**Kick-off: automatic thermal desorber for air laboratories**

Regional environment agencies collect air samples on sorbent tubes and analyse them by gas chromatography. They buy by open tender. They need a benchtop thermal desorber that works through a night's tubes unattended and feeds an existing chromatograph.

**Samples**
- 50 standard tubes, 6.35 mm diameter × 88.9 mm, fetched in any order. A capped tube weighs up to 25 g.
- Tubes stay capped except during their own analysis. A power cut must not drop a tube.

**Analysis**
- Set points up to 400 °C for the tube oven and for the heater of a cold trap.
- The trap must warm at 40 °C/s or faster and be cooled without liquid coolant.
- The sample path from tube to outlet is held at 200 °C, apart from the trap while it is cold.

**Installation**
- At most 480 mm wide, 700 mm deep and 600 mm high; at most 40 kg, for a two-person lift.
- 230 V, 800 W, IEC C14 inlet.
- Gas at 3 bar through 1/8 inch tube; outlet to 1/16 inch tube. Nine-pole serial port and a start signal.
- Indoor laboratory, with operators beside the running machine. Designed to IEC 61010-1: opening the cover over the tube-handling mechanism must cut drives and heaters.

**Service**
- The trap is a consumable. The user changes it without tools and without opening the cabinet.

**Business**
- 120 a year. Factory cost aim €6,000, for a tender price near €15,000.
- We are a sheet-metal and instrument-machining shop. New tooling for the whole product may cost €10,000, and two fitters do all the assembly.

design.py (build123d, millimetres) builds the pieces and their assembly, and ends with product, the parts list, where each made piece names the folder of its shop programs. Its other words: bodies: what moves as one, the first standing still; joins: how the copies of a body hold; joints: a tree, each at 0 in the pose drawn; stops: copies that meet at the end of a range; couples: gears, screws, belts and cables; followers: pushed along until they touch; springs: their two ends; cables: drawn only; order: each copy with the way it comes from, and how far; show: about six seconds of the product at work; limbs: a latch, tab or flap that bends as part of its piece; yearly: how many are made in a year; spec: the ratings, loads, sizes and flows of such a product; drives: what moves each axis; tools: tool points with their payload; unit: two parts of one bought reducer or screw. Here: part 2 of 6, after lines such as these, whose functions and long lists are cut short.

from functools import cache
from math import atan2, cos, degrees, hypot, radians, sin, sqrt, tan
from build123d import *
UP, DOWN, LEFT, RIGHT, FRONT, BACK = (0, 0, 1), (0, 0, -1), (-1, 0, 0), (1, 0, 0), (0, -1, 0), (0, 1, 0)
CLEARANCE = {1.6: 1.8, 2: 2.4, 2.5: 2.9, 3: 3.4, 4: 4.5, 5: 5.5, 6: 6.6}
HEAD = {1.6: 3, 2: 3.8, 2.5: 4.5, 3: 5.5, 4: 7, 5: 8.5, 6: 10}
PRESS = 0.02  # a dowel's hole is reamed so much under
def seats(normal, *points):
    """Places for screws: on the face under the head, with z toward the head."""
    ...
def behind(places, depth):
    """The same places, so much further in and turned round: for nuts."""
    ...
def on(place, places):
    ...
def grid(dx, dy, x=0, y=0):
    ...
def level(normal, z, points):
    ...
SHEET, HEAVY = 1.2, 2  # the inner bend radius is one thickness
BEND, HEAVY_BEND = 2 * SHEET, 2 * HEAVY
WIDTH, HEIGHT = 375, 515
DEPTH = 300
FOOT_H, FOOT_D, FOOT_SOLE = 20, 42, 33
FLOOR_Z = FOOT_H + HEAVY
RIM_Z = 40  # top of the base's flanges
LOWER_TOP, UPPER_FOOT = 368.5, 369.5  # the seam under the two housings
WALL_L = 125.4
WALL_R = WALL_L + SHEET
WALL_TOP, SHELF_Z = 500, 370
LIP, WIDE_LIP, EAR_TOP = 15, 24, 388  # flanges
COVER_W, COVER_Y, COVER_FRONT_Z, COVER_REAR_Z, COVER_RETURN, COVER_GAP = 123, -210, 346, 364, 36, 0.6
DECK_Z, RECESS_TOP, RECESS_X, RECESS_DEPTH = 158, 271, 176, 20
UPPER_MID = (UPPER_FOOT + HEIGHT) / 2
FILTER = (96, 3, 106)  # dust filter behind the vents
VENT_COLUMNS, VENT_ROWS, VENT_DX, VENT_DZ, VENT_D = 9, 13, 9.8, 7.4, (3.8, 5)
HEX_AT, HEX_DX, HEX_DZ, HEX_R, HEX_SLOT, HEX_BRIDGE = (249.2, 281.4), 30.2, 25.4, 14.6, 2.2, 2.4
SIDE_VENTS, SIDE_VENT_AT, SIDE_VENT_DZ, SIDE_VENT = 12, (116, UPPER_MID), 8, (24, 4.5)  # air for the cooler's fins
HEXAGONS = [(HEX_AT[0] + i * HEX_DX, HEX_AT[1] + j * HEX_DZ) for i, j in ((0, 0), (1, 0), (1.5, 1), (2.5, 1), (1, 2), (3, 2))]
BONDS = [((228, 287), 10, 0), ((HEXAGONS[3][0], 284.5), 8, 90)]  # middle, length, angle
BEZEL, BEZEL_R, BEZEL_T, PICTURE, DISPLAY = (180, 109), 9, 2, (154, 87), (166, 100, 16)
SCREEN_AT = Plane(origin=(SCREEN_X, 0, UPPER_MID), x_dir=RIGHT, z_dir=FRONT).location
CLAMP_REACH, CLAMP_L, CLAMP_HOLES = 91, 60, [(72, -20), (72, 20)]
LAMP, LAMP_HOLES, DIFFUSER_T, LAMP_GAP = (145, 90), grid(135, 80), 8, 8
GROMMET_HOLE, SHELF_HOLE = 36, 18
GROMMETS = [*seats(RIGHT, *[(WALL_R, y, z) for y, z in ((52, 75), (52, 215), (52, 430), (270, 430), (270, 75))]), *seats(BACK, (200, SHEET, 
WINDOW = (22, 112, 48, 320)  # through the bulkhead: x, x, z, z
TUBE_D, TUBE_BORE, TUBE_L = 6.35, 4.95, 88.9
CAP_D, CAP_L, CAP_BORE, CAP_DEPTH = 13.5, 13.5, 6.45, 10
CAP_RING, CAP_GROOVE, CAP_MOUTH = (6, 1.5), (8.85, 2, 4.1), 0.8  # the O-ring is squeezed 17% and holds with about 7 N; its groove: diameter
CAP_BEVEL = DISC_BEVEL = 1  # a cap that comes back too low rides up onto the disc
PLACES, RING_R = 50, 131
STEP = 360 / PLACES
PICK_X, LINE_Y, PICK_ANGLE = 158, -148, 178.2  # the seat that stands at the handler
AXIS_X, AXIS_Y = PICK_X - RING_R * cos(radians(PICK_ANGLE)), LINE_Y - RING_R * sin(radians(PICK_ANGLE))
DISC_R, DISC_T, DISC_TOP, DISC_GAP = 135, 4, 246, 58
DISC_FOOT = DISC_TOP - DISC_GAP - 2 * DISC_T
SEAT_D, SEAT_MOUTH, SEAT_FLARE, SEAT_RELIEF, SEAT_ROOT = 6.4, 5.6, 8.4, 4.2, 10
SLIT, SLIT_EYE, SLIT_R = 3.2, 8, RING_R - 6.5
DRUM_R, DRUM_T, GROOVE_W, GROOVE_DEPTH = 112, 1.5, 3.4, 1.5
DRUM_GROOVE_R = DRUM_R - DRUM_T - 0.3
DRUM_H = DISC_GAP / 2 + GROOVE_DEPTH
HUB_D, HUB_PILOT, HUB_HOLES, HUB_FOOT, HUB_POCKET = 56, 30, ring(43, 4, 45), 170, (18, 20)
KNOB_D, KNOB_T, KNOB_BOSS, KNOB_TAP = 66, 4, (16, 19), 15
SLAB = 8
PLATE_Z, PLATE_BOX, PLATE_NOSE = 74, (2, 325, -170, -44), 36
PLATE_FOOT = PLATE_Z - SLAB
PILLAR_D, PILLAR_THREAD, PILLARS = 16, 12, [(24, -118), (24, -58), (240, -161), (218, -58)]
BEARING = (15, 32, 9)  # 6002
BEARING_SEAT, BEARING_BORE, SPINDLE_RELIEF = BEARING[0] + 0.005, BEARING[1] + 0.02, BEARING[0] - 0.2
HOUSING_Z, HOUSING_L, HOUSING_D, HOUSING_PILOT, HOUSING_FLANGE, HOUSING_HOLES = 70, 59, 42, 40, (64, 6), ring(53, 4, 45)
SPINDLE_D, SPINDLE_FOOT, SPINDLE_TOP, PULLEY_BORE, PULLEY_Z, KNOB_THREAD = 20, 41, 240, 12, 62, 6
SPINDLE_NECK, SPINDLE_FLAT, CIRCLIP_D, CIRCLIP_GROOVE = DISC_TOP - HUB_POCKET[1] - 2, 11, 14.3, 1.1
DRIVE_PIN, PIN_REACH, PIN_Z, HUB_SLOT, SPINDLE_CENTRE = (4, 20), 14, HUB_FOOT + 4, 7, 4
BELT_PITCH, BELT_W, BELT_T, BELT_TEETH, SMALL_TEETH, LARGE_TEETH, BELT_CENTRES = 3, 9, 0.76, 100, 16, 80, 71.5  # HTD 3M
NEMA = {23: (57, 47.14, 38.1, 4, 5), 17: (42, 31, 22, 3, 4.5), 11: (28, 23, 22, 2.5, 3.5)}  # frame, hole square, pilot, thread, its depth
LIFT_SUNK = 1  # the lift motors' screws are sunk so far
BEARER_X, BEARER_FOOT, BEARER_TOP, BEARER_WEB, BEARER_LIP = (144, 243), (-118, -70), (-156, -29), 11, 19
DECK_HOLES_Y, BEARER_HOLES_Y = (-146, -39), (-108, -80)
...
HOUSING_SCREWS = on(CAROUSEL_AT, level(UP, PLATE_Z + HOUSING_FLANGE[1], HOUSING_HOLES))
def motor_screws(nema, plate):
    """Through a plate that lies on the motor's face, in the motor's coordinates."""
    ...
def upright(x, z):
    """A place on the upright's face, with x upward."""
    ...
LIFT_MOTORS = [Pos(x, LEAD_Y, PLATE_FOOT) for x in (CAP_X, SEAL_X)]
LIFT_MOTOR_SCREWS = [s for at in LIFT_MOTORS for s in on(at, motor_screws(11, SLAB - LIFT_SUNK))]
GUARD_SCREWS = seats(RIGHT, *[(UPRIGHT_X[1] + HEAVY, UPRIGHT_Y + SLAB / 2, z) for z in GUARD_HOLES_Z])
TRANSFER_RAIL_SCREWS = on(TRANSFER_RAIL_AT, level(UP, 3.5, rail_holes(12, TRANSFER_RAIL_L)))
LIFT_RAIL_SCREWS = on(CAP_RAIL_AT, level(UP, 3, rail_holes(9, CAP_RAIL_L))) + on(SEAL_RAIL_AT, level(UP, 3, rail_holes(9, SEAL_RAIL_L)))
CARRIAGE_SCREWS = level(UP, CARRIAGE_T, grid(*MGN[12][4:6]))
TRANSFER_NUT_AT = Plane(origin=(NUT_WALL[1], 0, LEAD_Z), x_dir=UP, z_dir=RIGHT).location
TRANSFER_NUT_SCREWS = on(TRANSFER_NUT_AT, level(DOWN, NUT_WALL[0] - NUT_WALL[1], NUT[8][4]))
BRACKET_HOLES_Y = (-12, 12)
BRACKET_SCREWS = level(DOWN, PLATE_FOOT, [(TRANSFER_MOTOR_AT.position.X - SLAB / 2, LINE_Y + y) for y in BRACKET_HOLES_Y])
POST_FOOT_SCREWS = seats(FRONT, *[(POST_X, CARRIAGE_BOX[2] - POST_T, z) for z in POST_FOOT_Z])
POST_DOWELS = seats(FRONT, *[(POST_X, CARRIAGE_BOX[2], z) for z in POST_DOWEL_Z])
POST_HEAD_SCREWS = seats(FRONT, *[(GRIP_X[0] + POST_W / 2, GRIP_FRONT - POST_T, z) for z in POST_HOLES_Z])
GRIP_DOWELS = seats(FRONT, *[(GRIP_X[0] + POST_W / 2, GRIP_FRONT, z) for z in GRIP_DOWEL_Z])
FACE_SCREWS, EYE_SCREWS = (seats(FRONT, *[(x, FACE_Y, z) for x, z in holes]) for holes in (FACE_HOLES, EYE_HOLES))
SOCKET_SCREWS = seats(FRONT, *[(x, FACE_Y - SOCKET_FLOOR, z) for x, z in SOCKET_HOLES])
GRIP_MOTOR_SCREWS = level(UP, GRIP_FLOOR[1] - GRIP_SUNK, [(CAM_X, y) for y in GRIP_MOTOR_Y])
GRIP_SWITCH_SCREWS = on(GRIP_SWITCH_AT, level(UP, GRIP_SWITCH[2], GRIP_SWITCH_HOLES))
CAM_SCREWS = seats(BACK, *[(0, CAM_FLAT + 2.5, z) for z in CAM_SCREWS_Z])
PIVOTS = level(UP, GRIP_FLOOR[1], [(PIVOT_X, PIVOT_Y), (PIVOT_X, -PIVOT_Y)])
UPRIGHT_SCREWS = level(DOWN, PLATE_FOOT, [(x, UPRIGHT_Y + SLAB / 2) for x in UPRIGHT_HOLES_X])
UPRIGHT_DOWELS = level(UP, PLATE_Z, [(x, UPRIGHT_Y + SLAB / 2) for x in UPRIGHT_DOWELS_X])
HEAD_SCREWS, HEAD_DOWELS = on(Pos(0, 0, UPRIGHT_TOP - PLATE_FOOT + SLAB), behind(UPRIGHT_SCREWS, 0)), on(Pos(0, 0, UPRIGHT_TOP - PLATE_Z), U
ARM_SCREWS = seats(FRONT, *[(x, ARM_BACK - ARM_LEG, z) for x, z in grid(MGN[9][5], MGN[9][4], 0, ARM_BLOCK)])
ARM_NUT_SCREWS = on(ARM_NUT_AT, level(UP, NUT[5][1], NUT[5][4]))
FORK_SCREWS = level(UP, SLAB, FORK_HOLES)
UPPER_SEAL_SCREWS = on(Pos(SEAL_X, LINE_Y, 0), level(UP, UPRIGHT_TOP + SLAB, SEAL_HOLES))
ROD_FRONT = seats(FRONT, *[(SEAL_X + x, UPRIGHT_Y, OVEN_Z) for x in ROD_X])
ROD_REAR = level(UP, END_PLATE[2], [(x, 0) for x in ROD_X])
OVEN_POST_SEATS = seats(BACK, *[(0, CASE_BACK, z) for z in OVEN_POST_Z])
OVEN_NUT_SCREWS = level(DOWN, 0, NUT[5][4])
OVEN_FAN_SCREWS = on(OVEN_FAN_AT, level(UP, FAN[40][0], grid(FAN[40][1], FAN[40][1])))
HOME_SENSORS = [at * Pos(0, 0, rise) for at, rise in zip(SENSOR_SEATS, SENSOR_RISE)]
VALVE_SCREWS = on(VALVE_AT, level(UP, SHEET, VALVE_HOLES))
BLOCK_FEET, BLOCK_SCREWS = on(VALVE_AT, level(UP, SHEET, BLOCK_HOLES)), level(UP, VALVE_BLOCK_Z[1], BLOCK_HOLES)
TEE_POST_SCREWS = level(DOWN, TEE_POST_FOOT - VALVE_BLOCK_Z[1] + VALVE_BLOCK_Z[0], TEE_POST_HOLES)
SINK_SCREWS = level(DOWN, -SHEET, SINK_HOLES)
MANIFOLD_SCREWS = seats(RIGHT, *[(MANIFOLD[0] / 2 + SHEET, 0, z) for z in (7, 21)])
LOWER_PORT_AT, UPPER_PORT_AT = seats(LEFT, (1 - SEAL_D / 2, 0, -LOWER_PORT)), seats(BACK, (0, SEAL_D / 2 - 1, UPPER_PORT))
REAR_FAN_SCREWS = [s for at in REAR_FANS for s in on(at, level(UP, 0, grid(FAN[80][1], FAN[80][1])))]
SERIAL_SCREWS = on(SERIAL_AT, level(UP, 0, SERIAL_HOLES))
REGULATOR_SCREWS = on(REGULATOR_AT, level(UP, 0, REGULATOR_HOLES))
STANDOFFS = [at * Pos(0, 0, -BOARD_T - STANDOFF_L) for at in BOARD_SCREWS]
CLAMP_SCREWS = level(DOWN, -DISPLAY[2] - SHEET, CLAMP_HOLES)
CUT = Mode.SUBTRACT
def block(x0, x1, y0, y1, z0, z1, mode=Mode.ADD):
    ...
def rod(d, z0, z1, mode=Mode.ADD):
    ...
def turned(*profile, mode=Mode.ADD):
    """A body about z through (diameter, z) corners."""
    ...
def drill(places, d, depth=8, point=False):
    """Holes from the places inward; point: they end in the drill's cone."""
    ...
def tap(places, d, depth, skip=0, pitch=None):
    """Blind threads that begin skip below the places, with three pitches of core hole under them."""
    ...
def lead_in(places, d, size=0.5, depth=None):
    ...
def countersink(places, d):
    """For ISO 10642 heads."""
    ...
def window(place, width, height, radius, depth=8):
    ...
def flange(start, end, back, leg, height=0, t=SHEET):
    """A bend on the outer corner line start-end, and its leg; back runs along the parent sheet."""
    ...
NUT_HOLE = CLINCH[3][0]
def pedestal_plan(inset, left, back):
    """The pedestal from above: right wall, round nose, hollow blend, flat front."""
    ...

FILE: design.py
@cache
def make_central_wall():
    with BuildPart() as wall:
        block(WALL_L, WALL_R, 3, DEPTH - SHEET - BEND, FLOOR_Z + BEND, WALL_TOP)
        flange((WALL_L, 28, FLOOR_Z), (WALL_L, DEPTH - 20, FLOOR_Z), UP, RIGHT, LIP + 2)
        flange((WALL_L, DEPTH - SHEET, RIM_Z + 2), (WALL_L, DEPTH - SHEET, WALL_TOP), FRONT, RIGHT, LIP + 2)
        drill(SPLIT_SCREWS + SHELF_SIDE + SLOT_COVER_SCREWS, CLEARANCE[3])
        drill(WALL_FEET + REAR_TO_WALL + CLIP_SCREWS + BAFFLE_SCREWS + behind(STANDOFFS, 0), NUT_HOLE)
        drill(on(MANIFOLD_AT, MANIFOLD_SCREWS), CLEARANCE[4])
        drill(GROMMETS[:-1], GROMMET_HOLE)
    return wall.part


@cache
def make_bulkhead():
    x0, x1, z0, z1 = WINDOW
    with BuildPart() as bulkhead:
        block(SHEET + BEND, WALL_L - BEND, 0, SHEET, FLOOR_Z + BEND, LOWER_TOP)
        flange((SHEET, 0, RIM_Z + 2), (SHEET, 0, LOWER_TOP), RIGHT, BACK, LIP)
        block(SHEET, BEND, 4, LIP, LOWER_TOP, EAR_TOP)
        flange((WALL_L, 0, RIM_Z + 2), (WALL_L, 0, LOWER_TOP), LEFT, BACK, WIDE_LIP)
        flange((18, 0, FLOOR_Z), (112, 0, FLOOR_Z), UP, BACK, LIP)
        window(seats(BACK, ((x0 + x1) / 2, SHEET, (z0 + z1) / 2))[0], z1 - z0, x1 - x0, 10)
        drill(SPLIT_SCREWS + SHELF_FRONT, CLEARANCE[3])
        drill(BULKHEAD_FEET + SIDE_FRONT[0] + UPPER_FRONT[0], NUT_HOLE)
    return bulkhead.part


@cache
def make_front_panel():
    right, top = WIDTH - SHEET, LOWER_TOP - BEND
    with BuildPart() as panel:
        block(WALL_R + BEND, right - BEND, 0, SHEET, FLOOR_Z + BEND, top)
        flange((right, 0, FLOOR_Z + BEND), (right, 0, top), LEFT, BACK, LIP)
        block(right - SHEET, right, 4, LIP, top, EAR_TOP)
        flange((WALL_R, 0, RIM_Z + 2), (WALL_R, 0, DECK_Z - 4), RIGHT, BACK, WIDE_LIP)
        block(WALL_R, WALL_R + SHEET, 5, WIDE_LIP, DECK_Z - 4, DECK_Z - SHEET - BEND)
        flange((WALL_R, 5, DECK_Z - SHEET), (WALL_R, WIDE_LIP, DECK_Z - SHEET), DOWN, RIGHT, LIP + 2)  # under the recess
        flange((WALL_R, 0, RECESS_TOP + 2), (WALL_R, 0, top), RIGHT, BACK, WIDE_LIP)
        flange((WALL_R + 20, 0, FLOOR_Z), (right - 5, 0, FLOOR_Z), UP, BACK, LIP)
        flange((WALL_R + 3, 0, LOWER_TOP), (right - 3, 0, LOWER_TOP), DOWN, BACK, 12)
        block(WALL_R, RECESS_X, 0, SHEET, DECK_Z, RECESS_TOP, CUT)
        with BuildSketch(Plane.XZ):  # light slots: each hexagon is three chevrons
            with Locations(*HEXAGONS):
                RegularPolygon(HEX_R, 6, rotation=90)
                RegularPolygon(HEX_R - HEX_SLOT / cos(radians(30)), 6, rotation=90, mode=CUT)
                with PolarLocations(HEX_R - HEX_SLOT / 2, 3, 30):
                    Rectangle(2 * HEX_SLOT + 1, HEX_BRIDGE, mode=CUT)
            for middle, length, angle in BONDS:
                with Locations(middle):
                    SlotOverall(length, HEX_SLOT, rotation=angle)
        extrude(amount=-SHEET, mode=CUT)
        drill(SPLIT_SCREWS + RECESS_SCREW + PANEL_FEET + SIDE_FRONT[1] + UPPER_FRONT[1], NUT_HOLE)
        drill(GROMMETS[-1:], GROMMET_HOLE)
    return panel.part


@cache
def make_recess():
    right, back, low, high = RECESS_X + SHEET, RECESS_DEPTH + SHEET, DECK_Z - SHEET, RECESS_TOP + SHEET
    with BuildPart() as recess:
        block(WALL_R + 0.2, right - BEND, RECESS_DEPTH, back, low + BEND, high - BEND)
        flange((right, back, low + BEND), (right, back, high - BEND), LEFT, FRONT, RECESS_DEPTH)
        flange((WALL_R + 0.2, back, high), (right - BEND, back, high), DOWN, FRONT, RECESS_DEPTH)
        flange((WALL_R + 0.2, back, low), (right - BEND, back, low), UP, FRONT, RECESS_DEPTH)
        drill(RECESS_SCREW, CLEARANCE[3])
    return recess.part


@cache
def make_shelf():
    back, drop = DEPTH - SHEET, 20
    with BuildPart() as shelf:
        block(4, WALL_L - BEND, SHEET + BEND, back - BEND, SHELF_Z - SHEET, SHELF_Z)
        flange((20, SHEET, SHELF_Z), (115, SHEET, SHELF_Z), BACK, DOWN, drop)
        flange((20, back, SHELF_Z), (115, back, SHELF_Z), FRONT, DOWN, drop)
        flange((WALL_L, 28, SHELF_Z), (WALL_L, DEPTH - 20, SHELF_Z), LEFT, DOWN, drop)
        block(0, 8, 0, 20, SHELF_Z - SHEET, SHELF_Z, CUT)
        drill(SHELF_FRONT + SHELF_SIDE + SHELF_REAR + HOOD_SCREWS, NUT_HOLE, 4)
        drill(VALVE_SCREWS, CLEARANCE[3])
        drill(BLOCK_FEET, 3)
        drill(on(COOLER_AT, SINK_SCREWS), CLEARANCE[4])
        drill(on(VALVE_AT, level(UP, SHEET, [(0, 0)])), VALVE_D + 1)
        drill(SHELF_GROMMETS, SHELF_HOLE)
    return shelf.part


@cache
def make_rear_panel():
    top = HEIGHT - SHEET
    with BuildPart() as panel:
        block(SHEET + BEND, WIDTH - SHEET - BEND, DEPTH - SHEET, DEPTH, FOOT_H, top - BEND)
        flange((SHEET, DEPTH, RIM_Z + 2), (SHEET, DEPTH, top - BEND), RIGHT, FRONT, LIP)
        flange((WIDTH - SHEET, DEPTH, RIM_Z + 2), (WIDTH - SHEET, DEPTH, top - BEND), LEFT, FRONT, LIP)
        flange((5, DEPTH, top), (WIDTH - 5, DEPTH, top), DOWN, FRONT, LIP)
        for at in [*REAR_FANS, rear(230, 90), rear(63, 280)]:  # grilles
            with BuildSketch(Plane(at)):
                for k in range(-4, 5):
                    with Locations((0, 8 * k)):
                        SlotOverall(round(2 * sqrt(38**2 - (8 * k) ** 2)), 4.5)
            extrude(amount=-SHEET, mode=CUT)
        window(INLET_AT, *INLET_CUT, 1.5)
        window(SERIAL_AT, *SERIAL_CUT, 2)
        drill([START_AT, LINE_AT], 12.3)
        drill([SERVICE_AT], BOSS_HOLE)
        drill([REGULATOR_AT], REGULATOR_KNOB + 1)
        drill(behind([REAR_EARTH_AT], 0), 4)
        drill(GAS_PORTS, 10.3)
        drill(REAR_FAN_SCREWS, CLEARANCE[4])
        drill(REAR_TO_BASE + REAR_TO_WALL + SHELF_REAR + SERIAL_SCREWS + REGULATOR_SCREWS, CLEARANCE[3])
        drill(INLET_SCREWS + sum([*SIDE_REAR, *UPPER_REAR, *UPPER_TOP], []), NUT_HOLE, 4)
    return panel.part


@cache
def make_side_panel():
    with BuildPart() as panel:
        block(0, SHEET, 0, DEPTH, FOOT_H, LOWER_TOP)
        block(0, SHEET, 18, DEPTH - 18, LOWER_TOP - BEND - 1, LOWER_TOP, CUT)
        block(0, SHEET, 20, DEPTH - 20, LOWER_TOP - BEND - 1, LOWER_TOP - BEND)
        flange((0, 20, LOWER_TOP), (0, DEPTH - 20, LOWER_TOP), DOWN, RIGHT, 12)
        drill(SIDE_FRONT[0] + SIDE_REAR[0] + SIDE_FOOT[0], CLEARANCE[3])
    return panel.part


def housing(outer, inner, side, return_foot=UPPER_FOOT):
    """Front, top, outer side and a short return at the upright seam. The top's edge is welded to the side and dressed by hand before coating"""
    way = 1 if inner > outer else -1
    top = HEIGHT - BEND
    block(outer + way * BEND, inner - way * BEND, 0, SHEET, UPPER_FOOT, top)
    flange((outer, 0, UPPER_FOOT), (outer, 0, top), (way, 0, 0), BACK, DEPTH)
    flange((inner, 0, return_foot), (inner, 0, top), (-way, 0, 0), BACK, LIP)
    flange((outer + way * BEND, 0, HEIGHT), (inner - way * BEND, 0, HEIGHT), DOWN, BACK, DEPTH)
    block(outer, inner, BEND + 0.6, DEPTH, HEIGHT - SHEET, HEIGHT)
    block(outer, outer + way * SHEET, BEND + 0.6, DEPTH, top, HEIGHT - SHEET - 0.2)
    drill(UPPER_FRONT[side] + UPPER_REAR[side] + UPPER_TOP[side], CLEARANCE[3])


@cache
def make_vent_housing():
    with BuildPart() as cover:
        housing(0, WALL_L - 0.2, 0, SHELF_Z + 0.5)
        with BuildSketch(Plane.XZ):
            with Locations((WALL_L / 2, UPPER_MID)):
                for d, rows in zip(VENT_D, (VENT_ROWS // 2 + 1, VENT_ROWS // 2)):
                    with GridLocations(VENT_DX, 2 * VENT_DZ, VENT_COLUMNS, rows):
                        Circle(d / 2)
        extrude(amount=-SHEET, mode=CUT)
        with BuildSketch(Plane.YZ):
            with Locations(SIDE_VENT_AT):
                with GridLocations(0, SIDE_VENT_DZ, 1, SIDE_VENTS):
                    SlotOverall(*SIDE_VENT)
        extrude(amount=SHEET, mode=CUT)
        with BuildSketch(Plane(OUTLET_AT)):  # slot for the outlet
            SlotCenterPoint((WALL_L / 2, 0), (0, 0), OUTLET_SLOT)
        extrude(amount=-2 * SHEET, mode=CUT)
    return cover.part


@cache
def make_slot_cover():
    """Stands on the central wall and shuts the vent housing's slot from below."""
    (x, y, _), half, top = OUTLET_AT.position, SLOT_COVER_W / 2, HEIGHT - SHEET - 0.2
    with BuildPart() as cover:
        block(x + OUTLET_SLOT / 2, WALL_L - BEND, y - half, y + half, top - SHEET, top)
        flange((WALL_L, y - half, top), (WALL_L, y + half, top), LEFT, DOWN, top - SLOT_COVER_FOOT)
        drill(SLOT_COVER_SCREWS, NUT_HOLE)
    return cover.part


@cache
def make_dust_filter():
    with BuildPart() as pad:
        Box(*FILTER, align=(Align.CENTER, Align.MIN, Align.CENTER))
    return pad.part


@cache
def make_screen_housing():
    with BuildPart() as cover:
        housing(WIDTH, WALL_R + 0.2, 1)
        window(SCREEN_AT, DISPLAY[0] + 1, DISPLAY[1] + 1, 1)
    return cover.part


SLOPE = atan2(COVER_REAR_Z - COVER_FRONT_Z, -COVER_Y)
SLOPE_L = (-COVER_Y - COVER_GAP) / cos(SLOPE)
SLOPE_BEND = BEND / tan(radians(45) + SLOPE / 2)


def under_slope(along, below):
    """y and z of a point measured along the left cover's top and square to it."""
    return COVER_Y + along * cos(SLOPE) + below * sin(SLOPE), COVER_FRONT_Z + along * sin(SLOPE) - below * cos(SLOPE)


@cache
def make_left_cover():
    right, top, cheek = COVER_W - BEND, COVER_FRONT_Z - SLOPE_BEND, COVER_Y + COVER_RETURN
    with BuildPart() as cover:
        block(0, right, COVER_Y, COVER_Y + SHEET, FOOT_H, top)
        flange((0, COVER_Y, COVER_FRONT_Z), (right, COVER_Y, COVER_FRONT_Z), DOWN, (0, cos(SLOPE), sin(SLOPE)), SLOPE_L)
        flange((COVER_W, COVER_Y, FOOT_H), (COVER_W, COVER_Y, top), LEFT, BACK)
        block(COVER_W - SHEET, COVER_W, COVER_Y + BEND, cheek, FOOT_H, COVER_FRONT_Z - 8)
        flange((COVER_W, *under_slope(3, 0)), (COVER_W, *under_slope(SLOPE_L, 0)), LEFT, (0, sin(SLOPE), -cos(SLOPE)))
        rear_y, rear_z = under_slope(SLOPE_L, BEND)
        with BuildSketch(Plane.YZ.offset(COVER_W - SHEET)):  # the band above the handler's opening
            Polygon(under_slope(3, BEND), (under_slope(3, BEND)[0], COVER_FRONT_Z - 7.7), (cheek + 0.3, COVER_FRONT_Z - 7.7), (cheek + 0.3, RECESS_TOP), (rear_y, RECESS_TOP), (rear_y, rear_z), align=None)
        extrude(amount=SHEET, dir=RIGHT)
    return cover.part


@cache
def make_cover_wall():
    front = COVER_Y + SHEET
    with BuildPart() as wall:
        with BuildSketch(Plane.YZ):
            Polygon((front, FOOT_H), (-COVER_GAP, FOOT_H), under_slope(SLOPE_L - SHEET * tan(SLOPE), SHEET), under_slope(3, SHEET), (front, COVER_FRONT_Z - 3), align=None)
        extrude(amount=SHEET, dir=RIGHT)
        drill(COVER_FOOT + COVER_HEAD, CLEARANCE[3])
    return wall.part


@cache
def make_guard():
    """Closes the cover's opening behind the handler, against the lead screws and the parked oven."""
    with BuildPart() as guard:
        block(UPRIGHT_X[1], UPRIGHT_X[1] + HEAVY, *GUARD_BOX)
        fillet(guard.edges().filter_by(Axis.X), 3)
        drill(GUARD_SCREWS, CLEARANCE[3])
    return guard.part


@cache
def make_pedestal():
    with BuildPart() as skirt:
        extrude(Pos(0, 0, FOOT_H) * pedestal_plan(0, WALL_R, -0.5), amount=DECK_Z - HEAVY - FOOT_H, dir=UP)
        extrude(pedestal_plan(SHEET, WALL_L, 1), amount=DECK_Z, dir=UP, mode=CUT)
    return skirt.part


@cache
def make_deck():
    with BuildPart() as deck:
        extrude(Pos(0, 0, DECK_Z) * pedestal_plan(0, WALL_R, -0.5), amount=HEAVY, dir=DOWN)
        drill(level(UP, DECK_Z, [(AXIS_X, AXIS_Y)]), SPINDLE_D + 10)
        drill(DECK_SCREWS, CLEARANCE[3])
    return deck.part


@cache
def make_deck_bearer():
    height, web = DECK_Z - HEAVY - PLATE_Z, -BEARER_WEB
    (f0, f1), (t0, t1) = BEARER_FOOT, BEARER_TOP
    with BuildPart() as bearer:
        with BuildSketch(Plane.YZ.offset(web)):
            Polygon((f0, HEAVY_BEND), (f1, HEAVY_BEND), (f1, 35), (t1, height - 14), (t1, height - HEAVY_BEND), (t0, height - HEAVY_BEND), (t0, height - 14), (f0, 45), align=None)
        extrude(amount=HEAVY, dir=RIGHT)
        flange((web, f0, 0), (web, f1, 0), UP, RIGHT, BEARER_LIP, HEAVY)
        flange((web, t0, height), (web, t1, height), DOWN, RIGHT, BEARER_LIP, HEAVY)
        drill(level(DOWN, 0, [(0, y) for y in BEARER_HOLES_Y]) + level(UP, height, [(0, y) for y in DECK_HOLES_Y]), NUT_HOLE)
    return bearer.part


@cache
def make_bezel():
    with BuildPart() as bezel:
        with BuildSketch():
            RectangleRounded(*BEZEL, BEZEL_R)
            RectangleRounded(PICTURE[0] + 0.6, PICTURE[1] + 0.6, 0.6, mode=CUT)
        extrude(amount=BEZEL_T)
    return bezel.part


@cache
def make_screen_clamp():
    back = -DISPLAY[2] - SHEET
    with BuildPart() as clamp:
        block(CLAMP_HOLES[0][0] - 7, CLAMP_REACH - BEND, -CLAMP_L / 2, CLAMP_L / 2, back, back + SHEET)
        flange((CLAMP_REACH, -CLAMP_L / 2, back), (CLAMP_REACH, CLAMP_L / 2, back), LEFT, UP, DISPLAY[2])
        drill(CLAMP_SCREWS, CLEARANCE[3])
    return clamp.part


@cache
def make_diffuser():
    with BuildPart() as diffuser:
        with BuildSketch():
            RectangleRounded(LAMP[0] + 2, LAMP[1] + 2, 4)
        extrude(amount=DIFFUSER_T)
        drill(level(DOWN, 0, LAMP_HOLES), 3)
    return diffuser.part


def bare_board(size, holes):
    with BuildPart() as board:
        with BuildSketch():
            RectangleRounded(*size, BOARD_R)
            with Locations(*holes):
                Circle(1.6, mode=CUT)
        extrude(amount=BOARD_T)
    return board.part


@cache
def make_lamp_board():
    return bare_board(LAMP, LAMP_HOLES)


@cache
def make_main_board():
    return bare_board(BOARD, BOARD_HOLES)


@cache
def make_driver_board():
    return bare_board(BOARD, BOARD_HOLES)


@cache
def make_heater_board():
    return bare_board(BOARD, BOARD_HOLES)


# ======== Carousel

@cache
def make_tube():  # the sorbent bed and its gauzes are packed in afterwards
    half = TUBE_L / 2
    with BuildPart() as tube:
        turned((TUBE_BORE, -half), (TUBE_D - 0.6, -half), (TUBE_D, 0.3 - half), (TUBE_D, half - 0.3), (TUBE_D - 0.6, half), (TUBE_BORE, half))
    return tube.part


@cache
def make_cap():
    with BuildPart() as cap:
        rod(CAP_D, 0, CAP_L)
        fillet(cap.edges().sort_by(Axis.Z)[-1], 1.2)
        chamfer(cap.edges().sort_by(Axis.Z)[0], CAP_BEVEL)
        rod(CAP_BORE, 0, CAP_DEPTH, CUT)
        rod(*CAP_GROOVE, CUT)
        lead_in(seats(DOWN, (0, 0, 0)), CAP_BORE, CAP_MOUTH)
    return cap.part


@cache
def make_disc():
    """Each seat lies between two spring fingers; its mouth is narrower than the tube."""
    neck, rim = sqrt(SEAT_D**2 - SEAT_MOUTH**2) / 2 + 0.3, DISC_R - RING_R
    with BuildPart() as disc:
        with BuildSketch():
            Circle(DISC_R)
            Circle(HUB_PILOT / 2, mode=CUT)
            with PolarLocations(RING_R, PLACES):
                Circle(SEAT_D / 2, mode=CUT)
                SlotCenterPoint((-(SEAT_ROOT - SEAT_RELIEF / 2) / 2, 0), (0, 0), SEAT_RELIEF, mode=CUT)
                Polygon((0, -SEAT_MOUTH / 2), (neck, -SEAT_MOUTH / 2), (rim, -SEAT_FLARE / 2), (rim, SEAT_FLARE / 2), (neck, SEAT_MOUTH / 2), (0, SEAT_MOUTH / 2), align=None, mode=CUT)
            with PolarLocations(SLIT_R, PLACES, STEP / 2):
                Circle(SLIT_EYE / 2, mode=CUT)
                Rectangle(12, SLIT, align=(Align.MIN, Align.CENTER), mode=CUT)
        extrude(amount=DISC_T)
        inside, floor = 2 * DRUM_GROOVE_R, DISC_T - GROOVE_DEPTH
        turned((inside, floor), (inside + 2 * GROOVE_W, floor), (inside + 2 * GROOVE_W, DISC_T), (inside, DISC_T), mode=CUT)
        turned((2 * (DISC_R - DISC_BEVEL), 0), (2 * (DISC_R + 1), 0), (2 * (DISC_R + 1), DISC_BEVEL + 1), mode=CUT)
        countersink(level(DOWN, 0, HUB_HOLES), 4)
    return disc.part


@cache
def make_drum_ring():
    with BuildPart() as drum:
        rod(2 * DRUM_R, 0, DRUM_H)
        rod(2 * (DRUM_R - DRUM_T), 0, DRUM_H, CUT)
    return drum.part


@cache
def make_hub():
    low, top, pilot, bore = DISC_FOOT + DISC_T - HUB_FOOT, DISC_TOP - HUB_FOOT, HUB_PILOT - 0.1, BEARING[0]
    high, floor = top - DISC_T, top - HUB_POCKET[1]
    with BuildPart() as hub:
        turned((bore + 2, 0), (pilot - 1, 0), (pilot, 0.5), (pilot, low), (HUB_D - 1, low), (HUB_D, low + 0.5), (HUB_D, high - 0.5), (HUB_D - 1, high), (pilot, high), (pilot, top - 0.5), (pilot - 1, top),
               (HUB_POCKET[0] + 1, top), (HUB_POCKET[0], top - 0.5), (HUB_POCKET[0], floor), (bore, floor), (bore, 1))
        tap(level(DOWN, low, HUB_HOLES) + level(UP, high, HUB_HOLES), 4, 10)
        block(0, HUB_PILOT, -DRIVE_PIN[0] / 2 - 0.03, DRIVE_PIN[0] / 2 + 0.03, 0, HUB_SLOT, CUT)
    return hub.part


@cache
def make_centre_cap():
    d, length = KNOB_BOSS
    with BuildPart() as knob:
        turned((0, KNOB_T), (KNOB_D - 2, KNOB_T), (KNOB_D, KNOB_T - 1), (KNOB_D, 0), (d, 0), (d, 0.5 - length), (d - 1, -length), (0, -length))
        tap(seats(DOWN, (0, 0, -length)), KNOB_THREAD, KNOB_TAP)
    return knob.part


@cache
def make_spindle():
    seat, width, journal, end, thread = BEARING_SEAT, BEARING[2], BEARING[0] - 0.04, PULLEY_BORE - 0.02, KNOB_THREAD
    shoulder, neck, groove = HOUSING_Z + HOUSING_L, SPINDLE_NECK, HOUSING_Z - CIRCLIP_GROOVE
    with BuildPart() as spindle:
        turned((0, SPINDLE_FOOT), (end - 1, SPINDLE_FOOT), (end, SPINDLE_FOOT + 0.5), (end, PULLEY_Z), (seat - 1, PULLEY_Z), (seat, PULLEY_Z + 0.5),
               (seat, groove), (CIRCLIP_D, groove), (CIRCLIP_D, HOUSING_Z), (seat, HOUSING_Z),
               (seat, HOUSING_Z + width), (SPINDLE_RELIEF, HOUSING_Z + width + 2), (SPINDLE_RELIEF, shoulder - width - 2), (seat, shoulder - width),
               (seat, shoulder), (SPINDLE_D - 0.6, shoulder), (SPINDLE_D, shoulder + 0.3), (SPINDLE_D, HUB_FOOT - 0.3), (SPINDLE_D - 0.6, HUB_FOOT), (journal, HUB_FOOT), (journal, neck - 1), (journal - 2, neck),
               (thread - 1.4, neck), (thread - 1.4, neck + 2), (thread, neck + 2), (thread, SPINDLE_TOP - 0.8), (thread - 1.6, SPINDLE_TOP), (0, SPINDLE_TOP))
        turned((0, SPINDLE_FOOT), (SPINDLE_CENTRE, SPINDLE_FOOT), (0, SPINDLE_FOOT + SPINDLE_CENTRE * cos(radians(30))), mode=CUT)  # 60 degree centre hole
        block(PULLEY_BORE / 2 - 1, PULLEY_BORE, -PULLEY_BORE, PULLEY_BORE, SPINDLE_FOOT, SPINDLE_FOOT + SPINDLE_FLAT, CUT)
        drill(seats(RIGHT, (SPINDLE_D / 2, 0, PIN_Z)), DRIVE_PIN[0] - PRESS, SPINDLE_D)
    return spindle.part

@cache
def make_bearing_housing():
    seat, width = BEARING_BORE, BEARING[2]
    pilot, foot, (rim, thick), top = HOUSING_PILOT - 0.03, PLATE_Z - HOUSING_Z, HOUSING_FLANGE, HOUSING_L
    with BuildPart() as body:
        turned((seat + 1, 0), (pilot - 1, 0), (pilot, 0.5), (pilot, foot), (rim, foot), (rim, foot + thick), (HOUSING_D, foot + thick), (HOUSING_D, top - 0.5), (HOUSING_D - 1, top),
               (seat + 1, top), (seat, top - 0.5), (seat, top - width), (seat - 4, top - width), (seat - 4, width), (seat, width), (seat, 0.5))
        drill(level(UP, foot + thick, HOUSING_HOLES), CLEARANCE[4])
    return body.part


@cache
def make_pillar():
    length = PLATE_FOOT - FLOOR_Z
    with BuildPart() as pillar:
        rod(PILLAR_D, 0, length)
        chamfer(pillar.edges().filter_by(GeomType.CIRCLE), 0.5)
        tap(seats(DOWN, (0, 0, 0)) + seats(UP, (0, 0, length)), 5, PILLAR_THREAD)
    return pillar.part


@cache
def make_mechanism_plate():
    x0, x1, y0, y1 = PLATE_BOX
    with BuildPart() as plate:
        with BuildSketch(Plane.XY.offset(PLATE_FOOT)) as plan:
            with Locations((x0, y0)):
                Rectangle(AXIS_X - x0, y1 - y0, align=Align.MIN)
            with Locations((AXIS_X, AXIS_Y)):
                Circle(PLATE_NOSE)
                Rectangle(PLATE_NOSE, y1 - AXIS_Y, align=Align.MIN)
            fillet(plan.vertices().group_by(Axis.Y)[-1], 6)
            fillet([v for v in plan.vertices() if abs(v.Y - y0) < 0.01 and v.X > AXIS_X / 2], 10)
            with Locations((AXIS_X, AXIS_Y + BELT_CENTRES)):  # slots tension the belt
                SlotCenterToCenter(3, NEMA[23][2] + 0.4, rotation=90, mode=CUT)
                with GridLocations(NEMA[23][1], NEMA[23][1], 2, 2):
                    SlotCenterToCenter(3, CLEARANCE[4], rotation=90, mode=CUT)
        extrude(amount=SLAB)
        drill(level(UP, PLATE_Z, [(AXIS_X, AXIS_Y)]), HOUSING_PILOT)
        drill(behind(LIFT_MOTORS, 0), NEMA[11][2] + 0.1)
        drill(LIFT_MOTOR_SCREWS, CLEARANCE[2.5])
        drill(behind(LIFT_MOTOR_SCREWS, 0), HEAD[2.5] + 0.5, LIFT_SUNK)
        drill(HOUSING_SCREWS + HOME_SENSORS[:1], 4, 20)
        drill(TRANSFER_RAIL_SCREWS + BUFFERS, 3, 20)
        drill(BEARER_SCREWS, CLEARANCE[3])
        drill(UPRIGHT_SCREWS + BRACKET_SCREWS, CLEARANCE[4])
        drill(PILLAR_HEADS, CLEARANCE[5])
        drill(UPRIGHT_DOWELS, STOP_PIN[0] - PRESS)
    return plate.part


# ======== Transfer slide and gripper

@cache
def make_carriage():
    x0, x1, y0, y1 = CARRIAGE_BOX
    with BuildPart() as carriage:
        block(x0, x1, y0, y1, 0, CARRIAGE_T)
        block(*NUT_WALL, -11, y1, CARRIAGE_T, CARRIAGE_H)
        block(x0, x0 + POST_W - 2, y0, y0 + POST_LUG, CARRIAGE_T, CARRIAGE_H)
        drill(CARRIAGE_SCREWS, CLEARANCE[3])
        drill([TRANSFER_NUT_AT], NUT[8][2] + 0.1)
        lead_in([TRANSFER_NUT_AT], NUT[8][2] + 0.1, 0.3)
        drill(TRANSFER_NUT_SCREWS, CLEARANCE[3])
        drill(POST_FOOT_SCREWS, 4, POST_T + POST_LUG)
        drill(POST_DOWELS, STOP_PIN[0] - PRESS, 7, point=True)
    return carriage.part


@cache
def make_motor_bracket():
    foot, half = PLATE_Z - TRANSFER_MOTOR_AT.position.Z, NEMA[17][0] / 2
    with BuildPart() as bracket:
        block(foot, half, -half, half, 0, SLAB)
        fillet(bracket.edges().filter_by(Axis.Z).group_by(Axis.X)[-1], 3)
        drill(seats(UP, (0, 0, SLAB)), NEMA[17][2] + 0.1)
        lead_in(seats(DOWN, (0, 0, 0)), NEMA[17][2] + 0.1, 0.3)
        drill(motor_screws(17, SLAB), CLEARANCE[3])
        tap(seats(LEFT, *[(foot, y, SLAB / 2) for y in BRACKET_HOLES_Y]), 4, 9)
    return bracket.part


POST_AT = CARRIAGE_AT * Pos(POST_X, CARRIAGE_BOX[2], 0)


@cache
def make_post():
    with BuildPart() as post:
        block(-POST_W / 2, POST_W / 2, -POST_T, 0, 0, GRIP_AT.position.Z + GRIP_TOP - POST_AT.position.Z)
        drill(on(POST_AT.inverse(), on(CARRIAGE_AT, POST_FOOT_SCREWS) + on(GRIP_AT, POST_HEAD_SCREWS)), CLEARANCE[4], POST_T)
        drill(behind(on(POST_AT.inverse(), on(CARRIAGE_AT, POST_DOWELS) + on(GRIP_AT, GRIP_DOWELS)), 0), STOP_PIN[0] + PRESS, POST_T)
    return post.part


@cache
def make_gripper_body():
    (x0, x1), (low, floor) = GRIP_X, GRIP_FLOOR
    wall = -GRIP_INSIDE - GRIP_FRONT
    with BuildPart() as body:
        block(x0, x1, GRIP_FRONT, GRIP_REAR, low, floor)
        block(x0, x1, GRIP_FRONT, -GRIP_INSIDE, floor, GRIP_TOP)
        block(SPRING_X - 7, SPRING_X + 7, GRIP_INSIDE, GRIP_REAR, floor, GRIP_POCKET)
        drill(PIVOTS, 3)
        drill(level(UP, floor, [(CAM_X, 0)]), GRIP_PILOT[0] + 0.1)
        drill(GRIP_MOTOR_SCREWS, CLEARANCE[2.5])
        drill(behind(GRIP_MOTOR_SCREWS, 0), HEAD[2.5] + 0.5, GRIP_SUNK)
        drill(GRIP_SWITCH_SCREWS, 2, GRIP_SWITCH[2] + floor - low)
        drill(level(UP, floor, [GRIP_LEAD_AT]), GRIP_BUSH[1])
        drill(seats(FRONT, (SPRING_X, GRIP_FRONT, 0)), JAW_SPRING["outer"] + 0.4, -2 * GRIP_FRONT)
        drill(FACE_SCREWS, 4, FACE_T + wall)
        drill(SOCKET_SCREWS, 2, SOCKET_FLOOR + FACE_T + wall)
        drill(POST_HEAD_SCREWS, 4, POST_T + wall)
        drill(GRIP_DOWELS, STOP_PIN[0] - PRESS, 7, point=True)
    return body.part


@cache
def make_jaw():
    """Drawn shut, about its pivot; the seat at its tip takes a pad with the tube's radius."""
    tip, inner, outer, lip, back = -PIVOT_X, JAW_IN - PIVOT_Y, JAW_OUT - PIVOT_Y, JAW_LIP - PIVOT_Y, JAW_BACK - PIVOT_Y
    with BuildPart() as jaw:
        with BuildSketch() as outline:
            Circle(JAW_EYE / 2)
            Polygon((0, inner), (tip - 8, inner), (tip - 5, lip), (tip + JAW_TIP - 0.6, lip), (tip + JAW_TIP, lip + 0.6), (tip + JAW_TIP, outer - 2), (tip + JAW_TIP - 2, outer),
                    (tip + JAW_STEP[1], outer), (tip + JAW_STEP[0], back), (0, back), align=None)
            fillet([v for v in outline.vertices() if 1 < v.X < tip - 7], 3.5)
            with Locations((tip, -PIVOT_Y)):
                Circle(TUBE_D / 2 + PAD_T, mode=CUT)
            Circle(PIVOT_D / 2, mode=CUT)
            with Locations(ROLLER_AT):
                Circle((ROLLER[0] - PRESS) / 2, mode=CUT)
        extrude(amount=JAW_H / 2, both=True)
        with BuildSketch(Plane.XZ):
            with Locations((ROLLER_AT.position.X, 0)):
                SlotOverall(*ROLLER_SLOT)
        extrude(amount=JAW_EYE, both=True, mode=CUT)
    return jaw.part


@cache
def make_jaw_pad():
    with BuildPart() as pad:
        with BuildSketch(Plane.XZ):
            with Locations(((TUBE_D + PAD_T) / 2, 0)):
                Rectangle(PAD_T, PAD_H)
        revolve(axis=Axis.Z, revolution_arc=PAD_ANGLE)
    return pad.part


@cache
def make_cam():
    with BuildPart() as cam:
        with BuildSketch(Plane.XY.offset(CAM_Z[0])):
            SlotCenterToCenter(2 * CAM_LIFT, 2 * CAM_R, rotation=90)
            Circle(CAM_SHAFT / 2, mode=CUT)
        extrude(amount=CAM_Z[1] - CAM_Z[0])
        drill(on(Pos(0, CAM_LIFT, 0), CAM_SCREWS), 2, CAM_R + CAM_LIFT)
    return cam.part


@cache
def make_face_plate():
    x0, x1, z0, z1 = FACE_BOX
    with BuildPart() as plate:
        block(x0, x1, FACE_Y, GRIP_FRONT, z0, z1)
        fillet(plate.edges().filter_by(Axis.Y), 2)
        drill(FACE_SCREWS, CLEARANCE[4])
        drill(EYE_SCREWS + SOCKET_SCREWS, CLEARANCE[2])
    return plate.part


def coil(spring):
    with BuildPart() as body:
        rod(spring["outer"], 0, spring["fitted_length"])
        rod(spring["outer"] - 2 * spring["wire"], 0, spring["fitted_length"], CUT)
    return body.part


@cache
def make_jaw_spring():
    return coil(JAW_SPRING)


# ======== Cap pullers, seals and oven: all behind the left cover

@cache
def make_upright():
    with BuildPart() as plate:
        block(*UPRIGHT_X, UPRIGHT_Y, ROD_Y, PLATE_Z, UPRIGHT_TOP)
        drill(LIFT_RAIL_SCREWS + OVEN_FAN_SCREWS, 3, 20)
        drill(HOME_SENSORS[1:3], SENSOR_D, 10)
        drill([upright(x, z) for x, z in STOPS], STOP_PIN[0] - PRESS)
        drill([upright(SEAL_X, OVEN_Z + z) for z in OVEN_POST_Z], OVEN_POST_D + 2)
        drill([upright(SEAL_X, OVEN_Z)], 18)
        drill(behind([LINK_AT], 0), LINK_CUFF[1])
        drill([OVEN_FAN_AT], 36)
        drill([upright(26, 163)], 18)
        countersink(ROD_FRONT, 4)
        tap(UPRIGHT_SCREWS + HEAD_SCREWS, 4, 10, skip=SLAB)
        tap(GUARD_SCREWS, 3, 6, skip=HEAVY)
        drill(behind(UPRIGHT_DOWELS, 0) + HEAD_DOWELS, STOP_PIN[0] + PRESS, 8, point=True)
    return plate.part


@cache
def make_head_plate():
    x1, front, neck = UPRIGHT_X[1], LINE_Y - 12, UPRIGHT_Y - 14
    with BuildPart() as plate:
        with BuildSketch(Plane.XY.offset(UPRIGHT_TOP)) as plan:
            Polygon((SHEET, ROD_Y + 4), (SHEET, neck), (SEAL_X - 24, neck), (SEAL_X - 12, front), (SEAL_X + 12, front), (x1, LEAD_Y - 12), (x1, ROD_Y + 4), align=None)
            fillet([v for v in plan.vertices() if v.X > 10 and v.Y < UPRIGHT_Y], 7)
        extrude(amount=SLAB, dir=UP)
        drill(HEAD_SCREWS, CLEARANCE[4])
        drill(behind(HEAD_DOWELS, 0), STOP_PIN[0] - PRESS)
        drill(UPPER_SEAL_SCREWS, CLEARANCE[3])
        drill(level(UP, UPRIGHT_TOP + SLAB, [(CAP_X, LEAD_Y)]), BUSH_TOP[1] - PRESS)
        lead_in(level(UP, UPRIGHT_TOP + SLAB, [(CAP_X, LEAD_Y)]), BUSH_TOP[1] - PRESS, 0.3)
        tap(COVER_HEAD, 3, 8, skip=SHEET)
    return plate.part


@cache
def make_slide_arm():
    """One arm serves both cap pullers and the lower seal; it slips sideways onto its nut."""
    half, slot = ARM_W / 2, NUT[5][2] + 0.2
    with BuildPart() as arm:
        block(-half, half, -ARM_NOSE, ARM_BACK, 0, SLAB)
        block(-half, half, ARM_BACK - ARM_LEG, ARM_BACK, -ARM_DROP, 0)
        with BuildSketch():
            SlotCenterPoint((half, ARM_LEAD), (0, ARM_LEAD), slot)
        extrude(amount=SLAB, mode=CUT)
        drill(level(UP, SLAB, [(0, 0)]), STEM_D)
        rod(NEST_D, 0, NEST, CUT)
        lead_in(level(DOWN, NEST, [(0, 0)]), STEM_D, 0.3)
        drill(ARM_SCREWS + FORK_SCREWS, CLEARANCE[3])
        drill(ARM_NUT_SCREWS, 2.5, NUT[5][1] + SLAB)
    return arm.part


@cache
def make_upper_fork():
    """A cup that is open toward the carousel: its lip draws the cap off, and the arm pushes it on again."""
    with BuildPart() as fork:
        block(-FORK_W / 2, FORK_W / 2, -ARM_NOSE, FORK_TAIL, -FORK_H, 0)
        for d, depth in ((NEST_D, FORK_H - FORK_LIP), (TUBE_D + 2 * FORK_PLAY, FORK_H)):
            with BuildSketch():
                SlotCenterPoint((FORK_W / 2, 0), (0, 0), d)
            extrude(amount=-depth, mode=CUT)
        rod(NEST_D, 0, FORK_LIP - FORK_H - NEST, CUT)
        tap(level(UP, 0, FORK_HOLES), 3, 6)
    return fork.part


@cache
def make_lower_fork():
    with BuildPart() as fork:
        add(mirror(make_upper_fork(), Plane.YZ, mode=Mode.PRIVATE))
    return fork.part


def seal_socket(way, port, depth, groove, floor):
    """Socket for the tube's end with O-ring groove and filter seat, the gas passage, and an M5 port on a flat."""
    mouth = seats((0, 0, -way), (0, 0, 0))
    drill(mouth, SOCKET_D, floor)
    lead_in(mouth, SOCKET_D, 1)
    rod(groove[0], way * groove[1], way * groove[2], CUT)
    drill(mouth, FRIT[0] - 0.1, SOCKET_DEPTH + FRIT[1])
    drill(mouth, GAS_BORE, depth + 1, point=True)
    drill(behind(port, 0), PORT_SEAT, 2)
    tap(port, 5, 4)


@cache
def make_lower_seal():
    arm, stem = -SEAL_BODY - SEAL_SPRING["fitted_length"], STEM_D - 0.05
    clip = arm + NEST - SLAB
    with BuildPart() as seal:
        turned((0, 0), (SEAL_D - 1, 0), (SEAL_D, -0.5), (SEAL_D, -SEAL_BODY), (9, -SEAL_BODY), (9, arm + OVERTRAVEL), (stem, arm + OVERTRAVEL),
               (stem, clip), (CLIP_D, clip), (CLIP_D, clip - CLIP_T - 0.05), (stem, clip - CLIP_T - 0.05), (stem, clip - 2.5), (stem - 1, clip - 3), (0, clip - 3))
        seal_socket(-1, LOWER_PORT_AT, LOWER_PORT, ORING_GROOVE, SOCKET_DEPTH)
    return seal.part


@cache
def make_upper_seal():
    with BuildPart() as seal:
        rod(SEAL_D, 0, UPPER_SEAL_L)
        chamfer(seal.edges().filter_by(GeomType.CIRCLE), 0.5)
        seal_socket(1, UPPER_PORT_AT, UPPER_PORT, FACE_GROOVE, FACE_GROOVE[2])
        tap(level(UP, UPPER_SEAL_L, SEAL_HOLES), 3, 6)
    return seal.part


@cache
def make_seal_spring():
    return coil(SEAL_SPRING)


@cache
def make_oven():
    """Drawn about the tube's axis, which lies in its groove. It lies loose in its lagging, free to grow with the heat."""
    half = OVEN_GROOVE / 2
    with BuildPart() as oven:
        with BuildSketch(Plane.XY.offset(OVEN_ENDS[0])):
            with Locations((0, -OVEN_NOSE)):
                Rectangle(OVEN_W, OVEN_NOSE + OVEN_BACK, align=(Align.CENTER, Align.MIN))
                Polygon((-half - OVEN_FLARE, 0), (half + OVEN_FLARE, 0), (half, OVEN_FLARE), (-half, OVEN_FLARE), align=None, mode=CUT)
            SlotCenterPoint((0, -OVEN_NOSE), (0, 0), OVEN_GROOVE, mode=CUT)
        extrude(amount=OVEN_ENDS[1] - OVEN_ENDS[0])
        drill([OVEN_HEATER_AT], HEATER_D, OVEN_HEATER_L + 2, point=True)
        drill([OVEN_PROBE_AT], OVEN_PROBE[0] + 0.1, OVEN_PROBE[1] + 0.5, point=True)
    return oven.part


@cache
def make_oven_case():
    with BuildPart() as case:
        with BuildSketch(Plane.XY.offset(CASE_ENDS[0])):
            with Locations(CASE_AT):
                Rectangle(CASE, CASE)
                Rectangle(CASE - 2 * CASE_T, CASE - 2 * CASE_T, mode=CUT)
            Rectangle(CASE_SLOT, CASE, align=(Align.CENTER, Align.MAX), mode=CUT)
        extrude(amount=CASE_ENDS[1] - CASE_ENDS[0])
        drill(OVEN_POST_SEATS, 3, CASE_T)
        drill([HEATER_BUSH_AT], HEATER_BUSH[1], CASE_T)
        drill([PROBE_BUSH_AT], PROBE_BUSH[1], CASE_T)
    return case.part


@cache
def make_oven_post():
    """Carries the oven's case and slides in the yoke, against its spring."""
    stem, stop, clip = STEM_D - OVEN_POST_PLAY, OVEN_REACH - OVEN_FLOAT, OVEN_REACH + YOKE[2]
    groove, end = clip + CLIP_T + 0.05, clip + OVEN_POST_TAIL
    with BuildPart() as post:
        turned((0, 0), (OVEN_POST_D - 0.6, 0), (OVEN_POST_D, 0.3), (OVEN_POST_D, OVEN_POST_L), (OVEN_POST_GUIDE, OVEN_POST_L), (OVEN_POST_GUIDE, stop), (stem, stop),
               (stem, clip), (CLIP_D, clip), (CLIP_D, groove), (stem, groove), (stem, end - 0.5), (stem - 1, end), (0, end))
        tap(seats(DOWN, (0, 0, 0)), 3, OVEN_POST_THREAD)
        lead_in(seats(DOWN, (0, 0, 0)), 3, 0.6)
    return post.part


@cache
def make_oven_spring():
    return coil(OVEN_SPRING)


@cache
def make_guide_rod():
    with BuildPart() as guide:
        rod(ROD_D - ROD_PLAY, 0, ROD_L)
        chamfer(guide.edges().filter_by(GeomType.CIRCLE), 0.4)
        tap(seats(DOWN, (0, 0, 0)) + seats(UP, (0, 0, ROD_L)), 4, ROD_THREAD)
    return guide.part


@cache
def make_yoke():
    width, height, thick = YOKE
    with BuildPart() as yoke:
        with BuildSketch():
            RectangleRounded(width, height, 4)
        extrude(amount=thick)
        for points, d in (([(x, 0) for x in ROD_X], BUSH[1] - PRESS), ([(0, 0)], NUT[5][2] + 0.1)):
            drill(level(UP, thick, points), d, thick)
            lead_in(level(UP, thick, points), d, 0.3)
        drill(level(UP, thick, [END_SENSOR]), STOP_PIN[0] - PRESS, thick)
        drill(level(UP, thick, [(0, z) for z in OVEN_POST_Z]), STEM_D, thick)
        drill(OVEN_NUT_SCREWS, CLEARANCE[2.5], thick)
    return yoke.part


@cache
def make_end_plate():
    width, height, thick = END_PLATE
    with BuildPart() as plate:
        with BuildSketch():
            RectangleRounded(width, height, 4)
        extrude(amount=thick)
        drill(level(UP, thick, [(0, 0)]), NEMA[11][2] + 0.1)
        lead_in(level(UP, thick, [(0, 0)]), NEMA[11][2] + 0.1, 0.3)
        drill(level(UP, thick, grid(NEMA[11][1], NEMA[11][1])), CLEARANCE[2.5])
        drill(ROD_REAR, CLEARANCE[4])
        drill(level(UP, thick, [END_SENSOR]), SENSOR_D)
    return plate.part


# ======== Valve oven, cold trap and gas manifold

VALVE_MID = sum(VALVE_HEAD) / 2


@cache
def make_valve_block():
    (x0, x1, y0, y1), (left, right, end), local = VALVE_BLOCK, VALVE_NOTCH, VALVE_AT.inverse()
    with BuildPart() as body:
        with BuildSketch(Plane.XY.offset(VALVE_BLOCK_Z[0])) as plan:
            Polygon((x0, y0), (left, y0), (left, end), (right, end), (right, VALVE_WING), (x1, VALVE_WING), (x1, y1), (x0, y1), align=None)
            fillet([v for v in plan.vertices() if abs(v.Y - end) < 0.01], CORNER_R)
            Circle((VALVE_D + 0.1) / 2, mode=CUT)
        extrude(amount=VALVE_BLOCK_Z[1] - VALVE_BLOCK_Z[0])
        lead_in(level(DOWN, VALVE_BLOCK_Z[0], [(0, 0)]), VALVE_D + 0.1)
        drill([VALVE_HEATER_AT], HEATER_D, VALVE_HEATER_L + 1, point=True)
        tap([VALVE_HEATER_AT * HEATER_SCREW], 3, 6, skip=1)
        tap([VALVE_PROBE_AT], 4, 7)
        drill([local * NOSE_AT], TRAP_THREAD, y1 - end + 1)
        drill(on(local * OUTLET_AT, TEE_POST_SCREWS) + BLOCK_SCREWS, CLEARANCE[3], VALVE_HEAD[1])
    return body.part


@cache
def make_tee_post():
    """Drawn about the outlet. It stands on the valve block, leads its heat up to the split tee, and holds the outlet's stem against the line's pull and twist."""
    (width, front, back), (nose, under, top), half = TEE_POST, TEE_ARM, (STEM_FLATS + 0.1) / 2
    with BuildPart() as post:
        with BuildSketch(Plane.YZ) as side:
            Polygon((front, TEE_POST_FOOT), (back, TEE_POST_FOOT), (back, top), (-nose, top), (-nose, under), (front, under), align=None)
            fillet([v for v in side.vertices() if abs(v.X - front) + abs(v.Y - under) < 0.01], CORNER_R)
        extrude(amount=width / 2, both=True)
        block(-width, width, -half, half, STEM_SEAT, top, CUT)
        drill(level(UP, STEM_SEAT, [(0, 0)]), STEM_THREAD + 0.2)
        tap(level(DOWN, TEE_POST_FOOT, TEE_POST_HOLES), 3, 9)
    return post.part


@cache
def make_hot_nose():
    """Keeps the trap as hot as the valve, right up to the cooler's box."""
    core = TRAP_THREAD - 1.4
    with BuildPart() as nose:
        turned((TRAP_PASS, -NOSE_SPIGOT), (core, -NOSE_SPIGOT), (TRAP_THREAD, 0.7 - NOSE_SPIGOT), (TRAP_THREAD, -TRAP_RELIEF), (core, -TRAP_RELIEF), (core, 0), (NOSE_D, 0), (NOSE_D, NOSE_L - 0.5), (NOSE_D - 1, NOSE_L),
               (TRAP_HOLE, NOSE_L), (TRAP_HOLE, 1), (TRAP_PASS, 0.7))
    return nose.part


def nose_slot(play):
    """The outline of the nose's lagging, down to the shelf, cut through a rear wall."""
    with BuildSketch(Plane.XZ.offset(-NOSE_AT.position.Y)) as slot:
        with Locations((NOSE_AT.position.X, NOSE_AT.position.Z)):
            SlotCenterPoint((0, -TRAP_Z), (0, 0), NOSE_LAGGING[0] + 2 * play)
    extrude(slot.sketch, amount=NOSE_L, dir=BACK, mode=CUT)


def chimney_bore(z0, z1):
    x0, x1, y0, y1 = CHIMNEY_BORE
    window(Pos((x0 + x1) / 2, (y0 + y1) / 2, z1), x1 - x0, y1 - y0, 2, z1 - z0)


@cache
def make_hood():
    """It lifts off over the outlet and the trap's nose, with the inner lines in place."""
    x0, x1, y0, y1 = HOOD_BOX
    drop = HOOD_TOP - SHELF_Z
    with BuildPart() as hood:
        block(x0 + BEND, x1 - BEND, y0 + BEND, y1 - BEND, HOOD_TOP - SHEET, HOOD_TOP)
        for y, back in ((y0, BACK), (y1, FRONT)):
            flange((x0 + BEND, y, HOOD_TOP), (x1 - BEND, y, HOOD_TOP), back, DOWN, drop)
        flange((x0, y0 + BEND, HOOD_TOP), (x0, y1 - BEND, HOOD_TOP), RIGHT, DOWN, drop)
        flange((x1, y0 + BEND, HOOD_TOP), (x1, y1 - BEND, HOOD_TOP), LEFT, DOWN, drop - BEND)
        flange((x1 - SHEET, y0 + BEND, SHELF_Z), (x1 - SHEET, y1 - BEND, SHELF_Z), UP, RIGHT, HOOD_FOOT)
        nose_slot(0.3)
        chimney_bore(HOOD_TOP - SHEET, HOOD_TOP)
        drill(HOOD_SCREWS, CLEARANCE[3])
    return hood.part


@cache
def make_baffle():
    """Shuts the bay over the cooler, so that the rear fan draws all its air through the fins."""
    x, half, (foot, length) = COOLER_AT.position.X, SINK[0] / 2 + FIN_BACK, BAFFLE_LUG
    with BuildPart() as baffle:
        block(2, WALL_L - BEND, BAFFLE_Y, BAFFLE_Y + SHEET, SHELF_Z + FIN_TOP - FIN_T, BAFFLE_TOP)
        block(x - half, x + half, BAFFLE_Y, BAFFLE_Y + SHEET, SHELF_Z + LID_TOP + 0.5, BAFFLE_TOP)
        flange((WALL_L, BAFFLE_Y, foot), (WALL_L, BAFFLE_Y, BAFFLE_TOP), LEFT, BACK, length)
        drill(BAFFLE_SCREWS, CLEARANCE[3])
    return baffle.part
